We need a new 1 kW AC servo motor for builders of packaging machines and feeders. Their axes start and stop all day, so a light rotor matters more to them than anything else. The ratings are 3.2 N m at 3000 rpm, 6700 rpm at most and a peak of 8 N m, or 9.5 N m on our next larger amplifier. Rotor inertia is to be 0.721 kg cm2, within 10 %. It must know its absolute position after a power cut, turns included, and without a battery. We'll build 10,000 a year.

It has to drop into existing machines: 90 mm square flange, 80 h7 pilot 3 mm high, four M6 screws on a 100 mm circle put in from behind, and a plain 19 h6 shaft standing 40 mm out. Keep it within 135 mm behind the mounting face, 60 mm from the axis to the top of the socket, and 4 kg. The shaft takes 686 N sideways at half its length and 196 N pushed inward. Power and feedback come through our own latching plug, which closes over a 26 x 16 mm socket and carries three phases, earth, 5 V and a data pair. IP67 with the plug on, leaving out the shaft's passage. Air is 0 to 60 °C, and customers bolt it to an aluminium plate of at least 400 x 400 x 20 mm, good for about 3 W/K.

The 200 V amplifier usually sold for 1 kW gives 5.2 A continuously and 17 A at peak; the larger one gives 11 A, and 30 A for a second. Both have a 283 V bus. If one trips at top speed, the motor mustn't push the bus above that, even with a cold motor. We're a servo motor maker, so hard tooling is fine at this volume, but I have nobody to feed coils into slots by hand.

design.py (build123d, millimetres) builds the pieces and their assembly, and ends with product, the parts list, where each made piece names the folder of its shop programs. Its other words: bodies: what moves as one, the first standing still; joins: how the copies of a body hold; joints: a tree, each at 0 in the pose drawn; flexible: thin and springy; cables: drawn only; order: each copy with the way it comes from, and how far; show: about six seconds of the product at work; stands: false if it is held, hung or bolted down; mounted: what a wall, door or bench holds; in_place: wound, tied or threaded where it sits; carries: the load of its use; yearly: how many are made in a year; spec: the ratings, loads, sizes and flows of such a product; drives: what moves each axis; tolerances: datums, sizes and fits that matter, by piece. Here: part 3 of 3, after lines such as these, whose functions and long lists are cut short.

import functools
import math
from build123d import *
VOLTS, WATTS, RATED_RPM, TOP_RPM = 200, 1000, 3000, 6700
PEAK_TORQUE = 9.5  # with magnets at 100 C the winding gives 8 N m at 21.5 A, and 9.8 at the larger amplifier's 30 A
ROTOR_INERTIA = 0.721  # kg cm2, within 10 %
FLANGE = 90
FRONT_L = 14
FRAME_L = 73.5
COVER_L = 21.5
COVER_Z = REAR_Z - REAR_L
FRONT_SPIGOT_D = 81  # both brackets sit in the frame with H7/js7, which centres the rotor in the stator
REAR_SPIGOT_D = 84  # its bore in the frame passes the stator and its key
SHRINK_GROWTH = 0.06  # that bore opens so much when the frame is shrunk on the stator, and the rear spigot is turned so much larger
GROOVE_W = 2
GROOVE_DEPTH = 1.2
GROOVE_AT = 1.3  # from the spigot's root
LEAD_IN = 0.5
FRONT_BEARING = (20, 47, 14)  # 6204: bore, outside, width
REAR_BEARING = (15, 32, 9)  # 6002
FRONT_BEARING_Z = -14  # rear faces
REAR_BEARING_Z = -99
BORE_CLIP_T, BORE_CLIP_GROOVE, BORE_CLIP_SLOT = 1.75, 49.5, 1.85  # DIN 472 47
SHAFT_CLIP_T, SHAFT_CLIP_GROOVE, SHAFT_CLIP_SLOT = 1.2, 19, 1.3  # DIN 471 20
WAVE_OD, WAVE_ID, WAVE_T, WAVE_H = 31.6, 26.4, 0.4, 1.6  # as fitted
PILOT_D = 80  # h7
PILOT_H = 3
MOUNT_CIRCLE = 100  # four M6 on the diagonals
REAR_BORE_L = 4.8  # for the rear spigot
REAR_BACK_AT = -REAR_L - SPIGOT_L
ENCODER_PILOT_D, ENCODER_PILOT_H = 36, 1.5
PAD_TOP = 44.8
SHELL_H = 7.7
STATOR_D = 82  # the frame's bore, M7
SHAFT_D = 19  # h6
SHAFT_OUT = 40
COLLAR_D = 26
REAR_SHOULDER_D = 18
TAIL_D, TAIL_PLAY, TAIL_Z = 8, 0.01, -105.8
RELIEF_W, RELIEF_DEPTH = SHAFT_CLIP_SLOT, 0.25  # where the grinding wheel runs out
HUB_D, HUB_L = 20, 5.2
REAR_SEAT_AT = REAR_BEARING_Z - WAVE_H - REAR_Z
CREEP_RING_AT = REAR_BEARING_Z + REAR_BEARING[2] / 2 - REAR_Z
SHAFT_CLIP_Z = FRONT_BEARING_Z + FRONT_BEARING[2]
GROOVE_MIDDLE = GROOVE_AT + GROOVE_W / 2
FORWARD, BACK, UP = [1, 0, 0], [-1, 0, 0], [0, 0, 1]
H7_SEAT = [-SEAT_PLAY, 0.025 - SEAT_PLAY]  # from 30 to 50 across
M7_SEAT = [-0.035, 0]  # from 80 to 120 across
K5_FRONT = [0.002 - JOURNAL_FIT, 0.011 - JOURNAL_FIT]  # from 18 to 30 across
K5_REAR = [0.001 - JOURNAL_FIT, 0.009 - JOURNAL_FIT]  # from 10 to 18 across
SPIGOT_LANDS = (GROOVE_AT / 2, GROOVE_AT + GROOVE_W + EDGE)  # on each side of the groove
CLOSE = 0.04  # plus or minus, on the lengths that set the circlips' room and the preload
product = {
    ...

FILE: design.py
    "tolerances": {
        "Shaft": {"general": "ISO 2768-mK", "datums": [[COLLAR_D / 2 - 1, 0, FRONT_BEARING_Z], [FRONT_BEARING[0] / 2, 0, FRONT_BEARING_Z / 2]],
                  "features": [{"at": [SHAFT_D / 2, 0, SHAFT_OUT / 2], "size": "h6", "position": 0.02, "ra": 0.8},
                               {"at": [FRONT_BEARING[0] / 2, 0, FRONT_BEARING_Z / 2], "size": K5_FRONT, "ra": 0.4},
                               {"at": [REAR_BEARING[0] / 2, 0, REAR_BEARING_Z + REAR_BEARING[2] / 2], "size": K5_REAR, "ra": 0.4},
                               {"at": [TAIL_D / 2, 0, TAIL_Z + 1], "size": "js5", "position": 0.01, "ra": 0.8},
                               {"at": [SHAFT_CLIP_GROOVE / 2 + RELIEF_DEPTH, 0, SHAFT_CLIP_Z + SHAFT_CLIP_SLOT], "place": CLOSE},
                               {"at": [REAR_SHOULDER_D / 2 - 1, 0, REAR_BEARING_Z + REAR_BEARING[2]], "place": CLOSE}]},
        "Front bracket": {"general": "ISO 2768-mK", "datums": [[PILOT_D / 2 + 2, 0, 0], [PILOT_D / 2, 0, PILOT_H / 2]],
                          "features": [{"at": [PILOT_D / 2, 0, PILOT_H / 2], "size": "h7"},
                                       *[{"at": [FRONT_SPIGOT_D / 2, 0, -FRONT_L - land], "size": "js7", "position": 0.02} for land in SPIGOT_LANDS],
                                       {"at": [FRONT_BEARING[1] / 2, 0, FRONT_BEARING_Z / 2], "size": H7_SEAT, "position": 0.04, "ra": 0.8},
                                       {"at": [FRONT_BEARING[1] / 2 - 1, 0, SHAFT_CLIP_Z], "place": CLOSE},
                                       {"at": [BORE_CLIP_GROOVE / 2 - LEAD_IN, 0, FRONT_BEARING_Z - BORE_CLIP_SLOT], "place": CLOSE},
                                       {"at": [FRONT_SPIGOT_D / 2 + 2, 0, -FRONT_L], "place": CLOSE}]},
        "Frame": {"general": "ISO 2768-mK", "datums": [[REAR_SPIGOT_D / 2 + 2, 0, -FRAME_L], [REAR_SPIGOT_D / 2, 0, REAR_BORE_L / 2 - FRAME_L]],
                  "features": [{"at": [STATOR_D / 2, 0, -FRAME_L / 2], "size": M7_SEAT, "position": 0.02, "ra": 0.8},
                               {"at": [REAR_SPIGOT_D / 2, 0, REAR_BORE_L / 2 - FRAME_L], "size": "H7", "position": 0.02},
                               {"at": [FRONT_SPIGOT_D / 2 + 2, 0, 0], "place": CLOSE}]},

        "Rear bracket": {"general": "ISO 2768-mK", "datums": [[REAR_SPIGOT_D / 2 + 2, 0, 0], [REAR_SPIGOT_D / 2, 0, GROOVE_AT / 2]],
                         "features": [{"at": [REAR_BEARING[1] / 2, 0, CREEP_RING_AT + GROOVE_W], "size": H7_SEAT, "position": 0.03, "ra": 0.8},
                                      *[{"at": [(REAR_SPIGOT_D + SHRINK_GROWTH) / 2, 0, land], "size": "js7"} for land in SPIGOT_LANDS],
                                      {"at": [(REAR_SPIGOT_D + SHRINK_GROWTH) / 2 - GROOVE_DEPTH, 0, GROOVE_MIDDLE], "position": 0.03},
                                      {"at": [WAVE_ID / 2, 0, REAR_SEAT_AT], "place": CLOSE},
                                      {"at": [ENCODER_PILOT_D / 2 + 2, 0, REAR_BACK_AT], "place": CLOSE},
                                      {"at": [ENCODER_PILOT_D / 2 - 2, 0, REAR_BACK_AT - ENCODER_PILOT_H], "place": CLOSE}]},
        "Encoder hub": {"general": "ISO 2768-fH", "datums": [[HUB_D / 2 - 1, 0, 0], [TAIL_D / 2, 0, HUB_L / 2]],
                        "features": [{"at": [TAIL_D / 2, 0, HUB_L / 2], "size": "H6", "ra": 0.8}]},
    },
    "show": [
        {"move": {"shaft": 360}, "seconds": 1.2}, {"move": {"shaft": -180}, "seconds": 1.3}, {"move": {"shaft": 0}, "seconds": 0.7},
        {"move": {"shaft": 1800}, "seconds": 2.8, "steady": True}],
    "carries": [{"on": ["Shaft-1"], "newtons": 686}],
    "stands": False,
    "mounted": ["Front bracket-1"],
    "spec": {
        # Hot, 3.2 N m at 3000 rpm takes 7.4 A and loses 69 W in the copper and 26 W in iron and bearings. The rating holds on an aluminium plate
        # of 400 x 400 x 20 (3 W/K with the housing): at 60 C the housing and encoder stay under 95 C and the winding under 115 C. On less metal the torque
        # is reduced in hot air, and the amplifier trips when the encoder reports 105 C.
        # The volts are the amplifier's output, which it fuses and switches. IP67 holds with the plug latched on, and leaves out the shaft's passage
        "size": [SHAFT_OUT + COVER_L - COVER_Z, FLANGE, FLANGE / 2 + PAD_TOP + SHELL_H], "grams": 3600, "ip": 67, "ambient": 60, "celsius": [0, 60],
        "volts": VOLTS, "watts": WATTS, "rpm": RATED_RPM, "rotor_inertia_kg_cm2": ROTOR_INERTIA,
        "mates": [["Front bracket-1", f"PCD {MOUNT_CIRCLE}"]],
        "loads": [{"on": "Shaft-1", "newtons": 686, "way": [0, 0, -1], "at": [SHAFT_OUT / 2, 0, FLANGE / 2]},
                  {"on": "Shaft-1", "newtons": 196, "way": BACK, "at": [SHAFT_OUT, 0, FLANGE / 2]}, {"joint": "shaft", "newton_metres": PEAK_TORQUE}],
    },
}
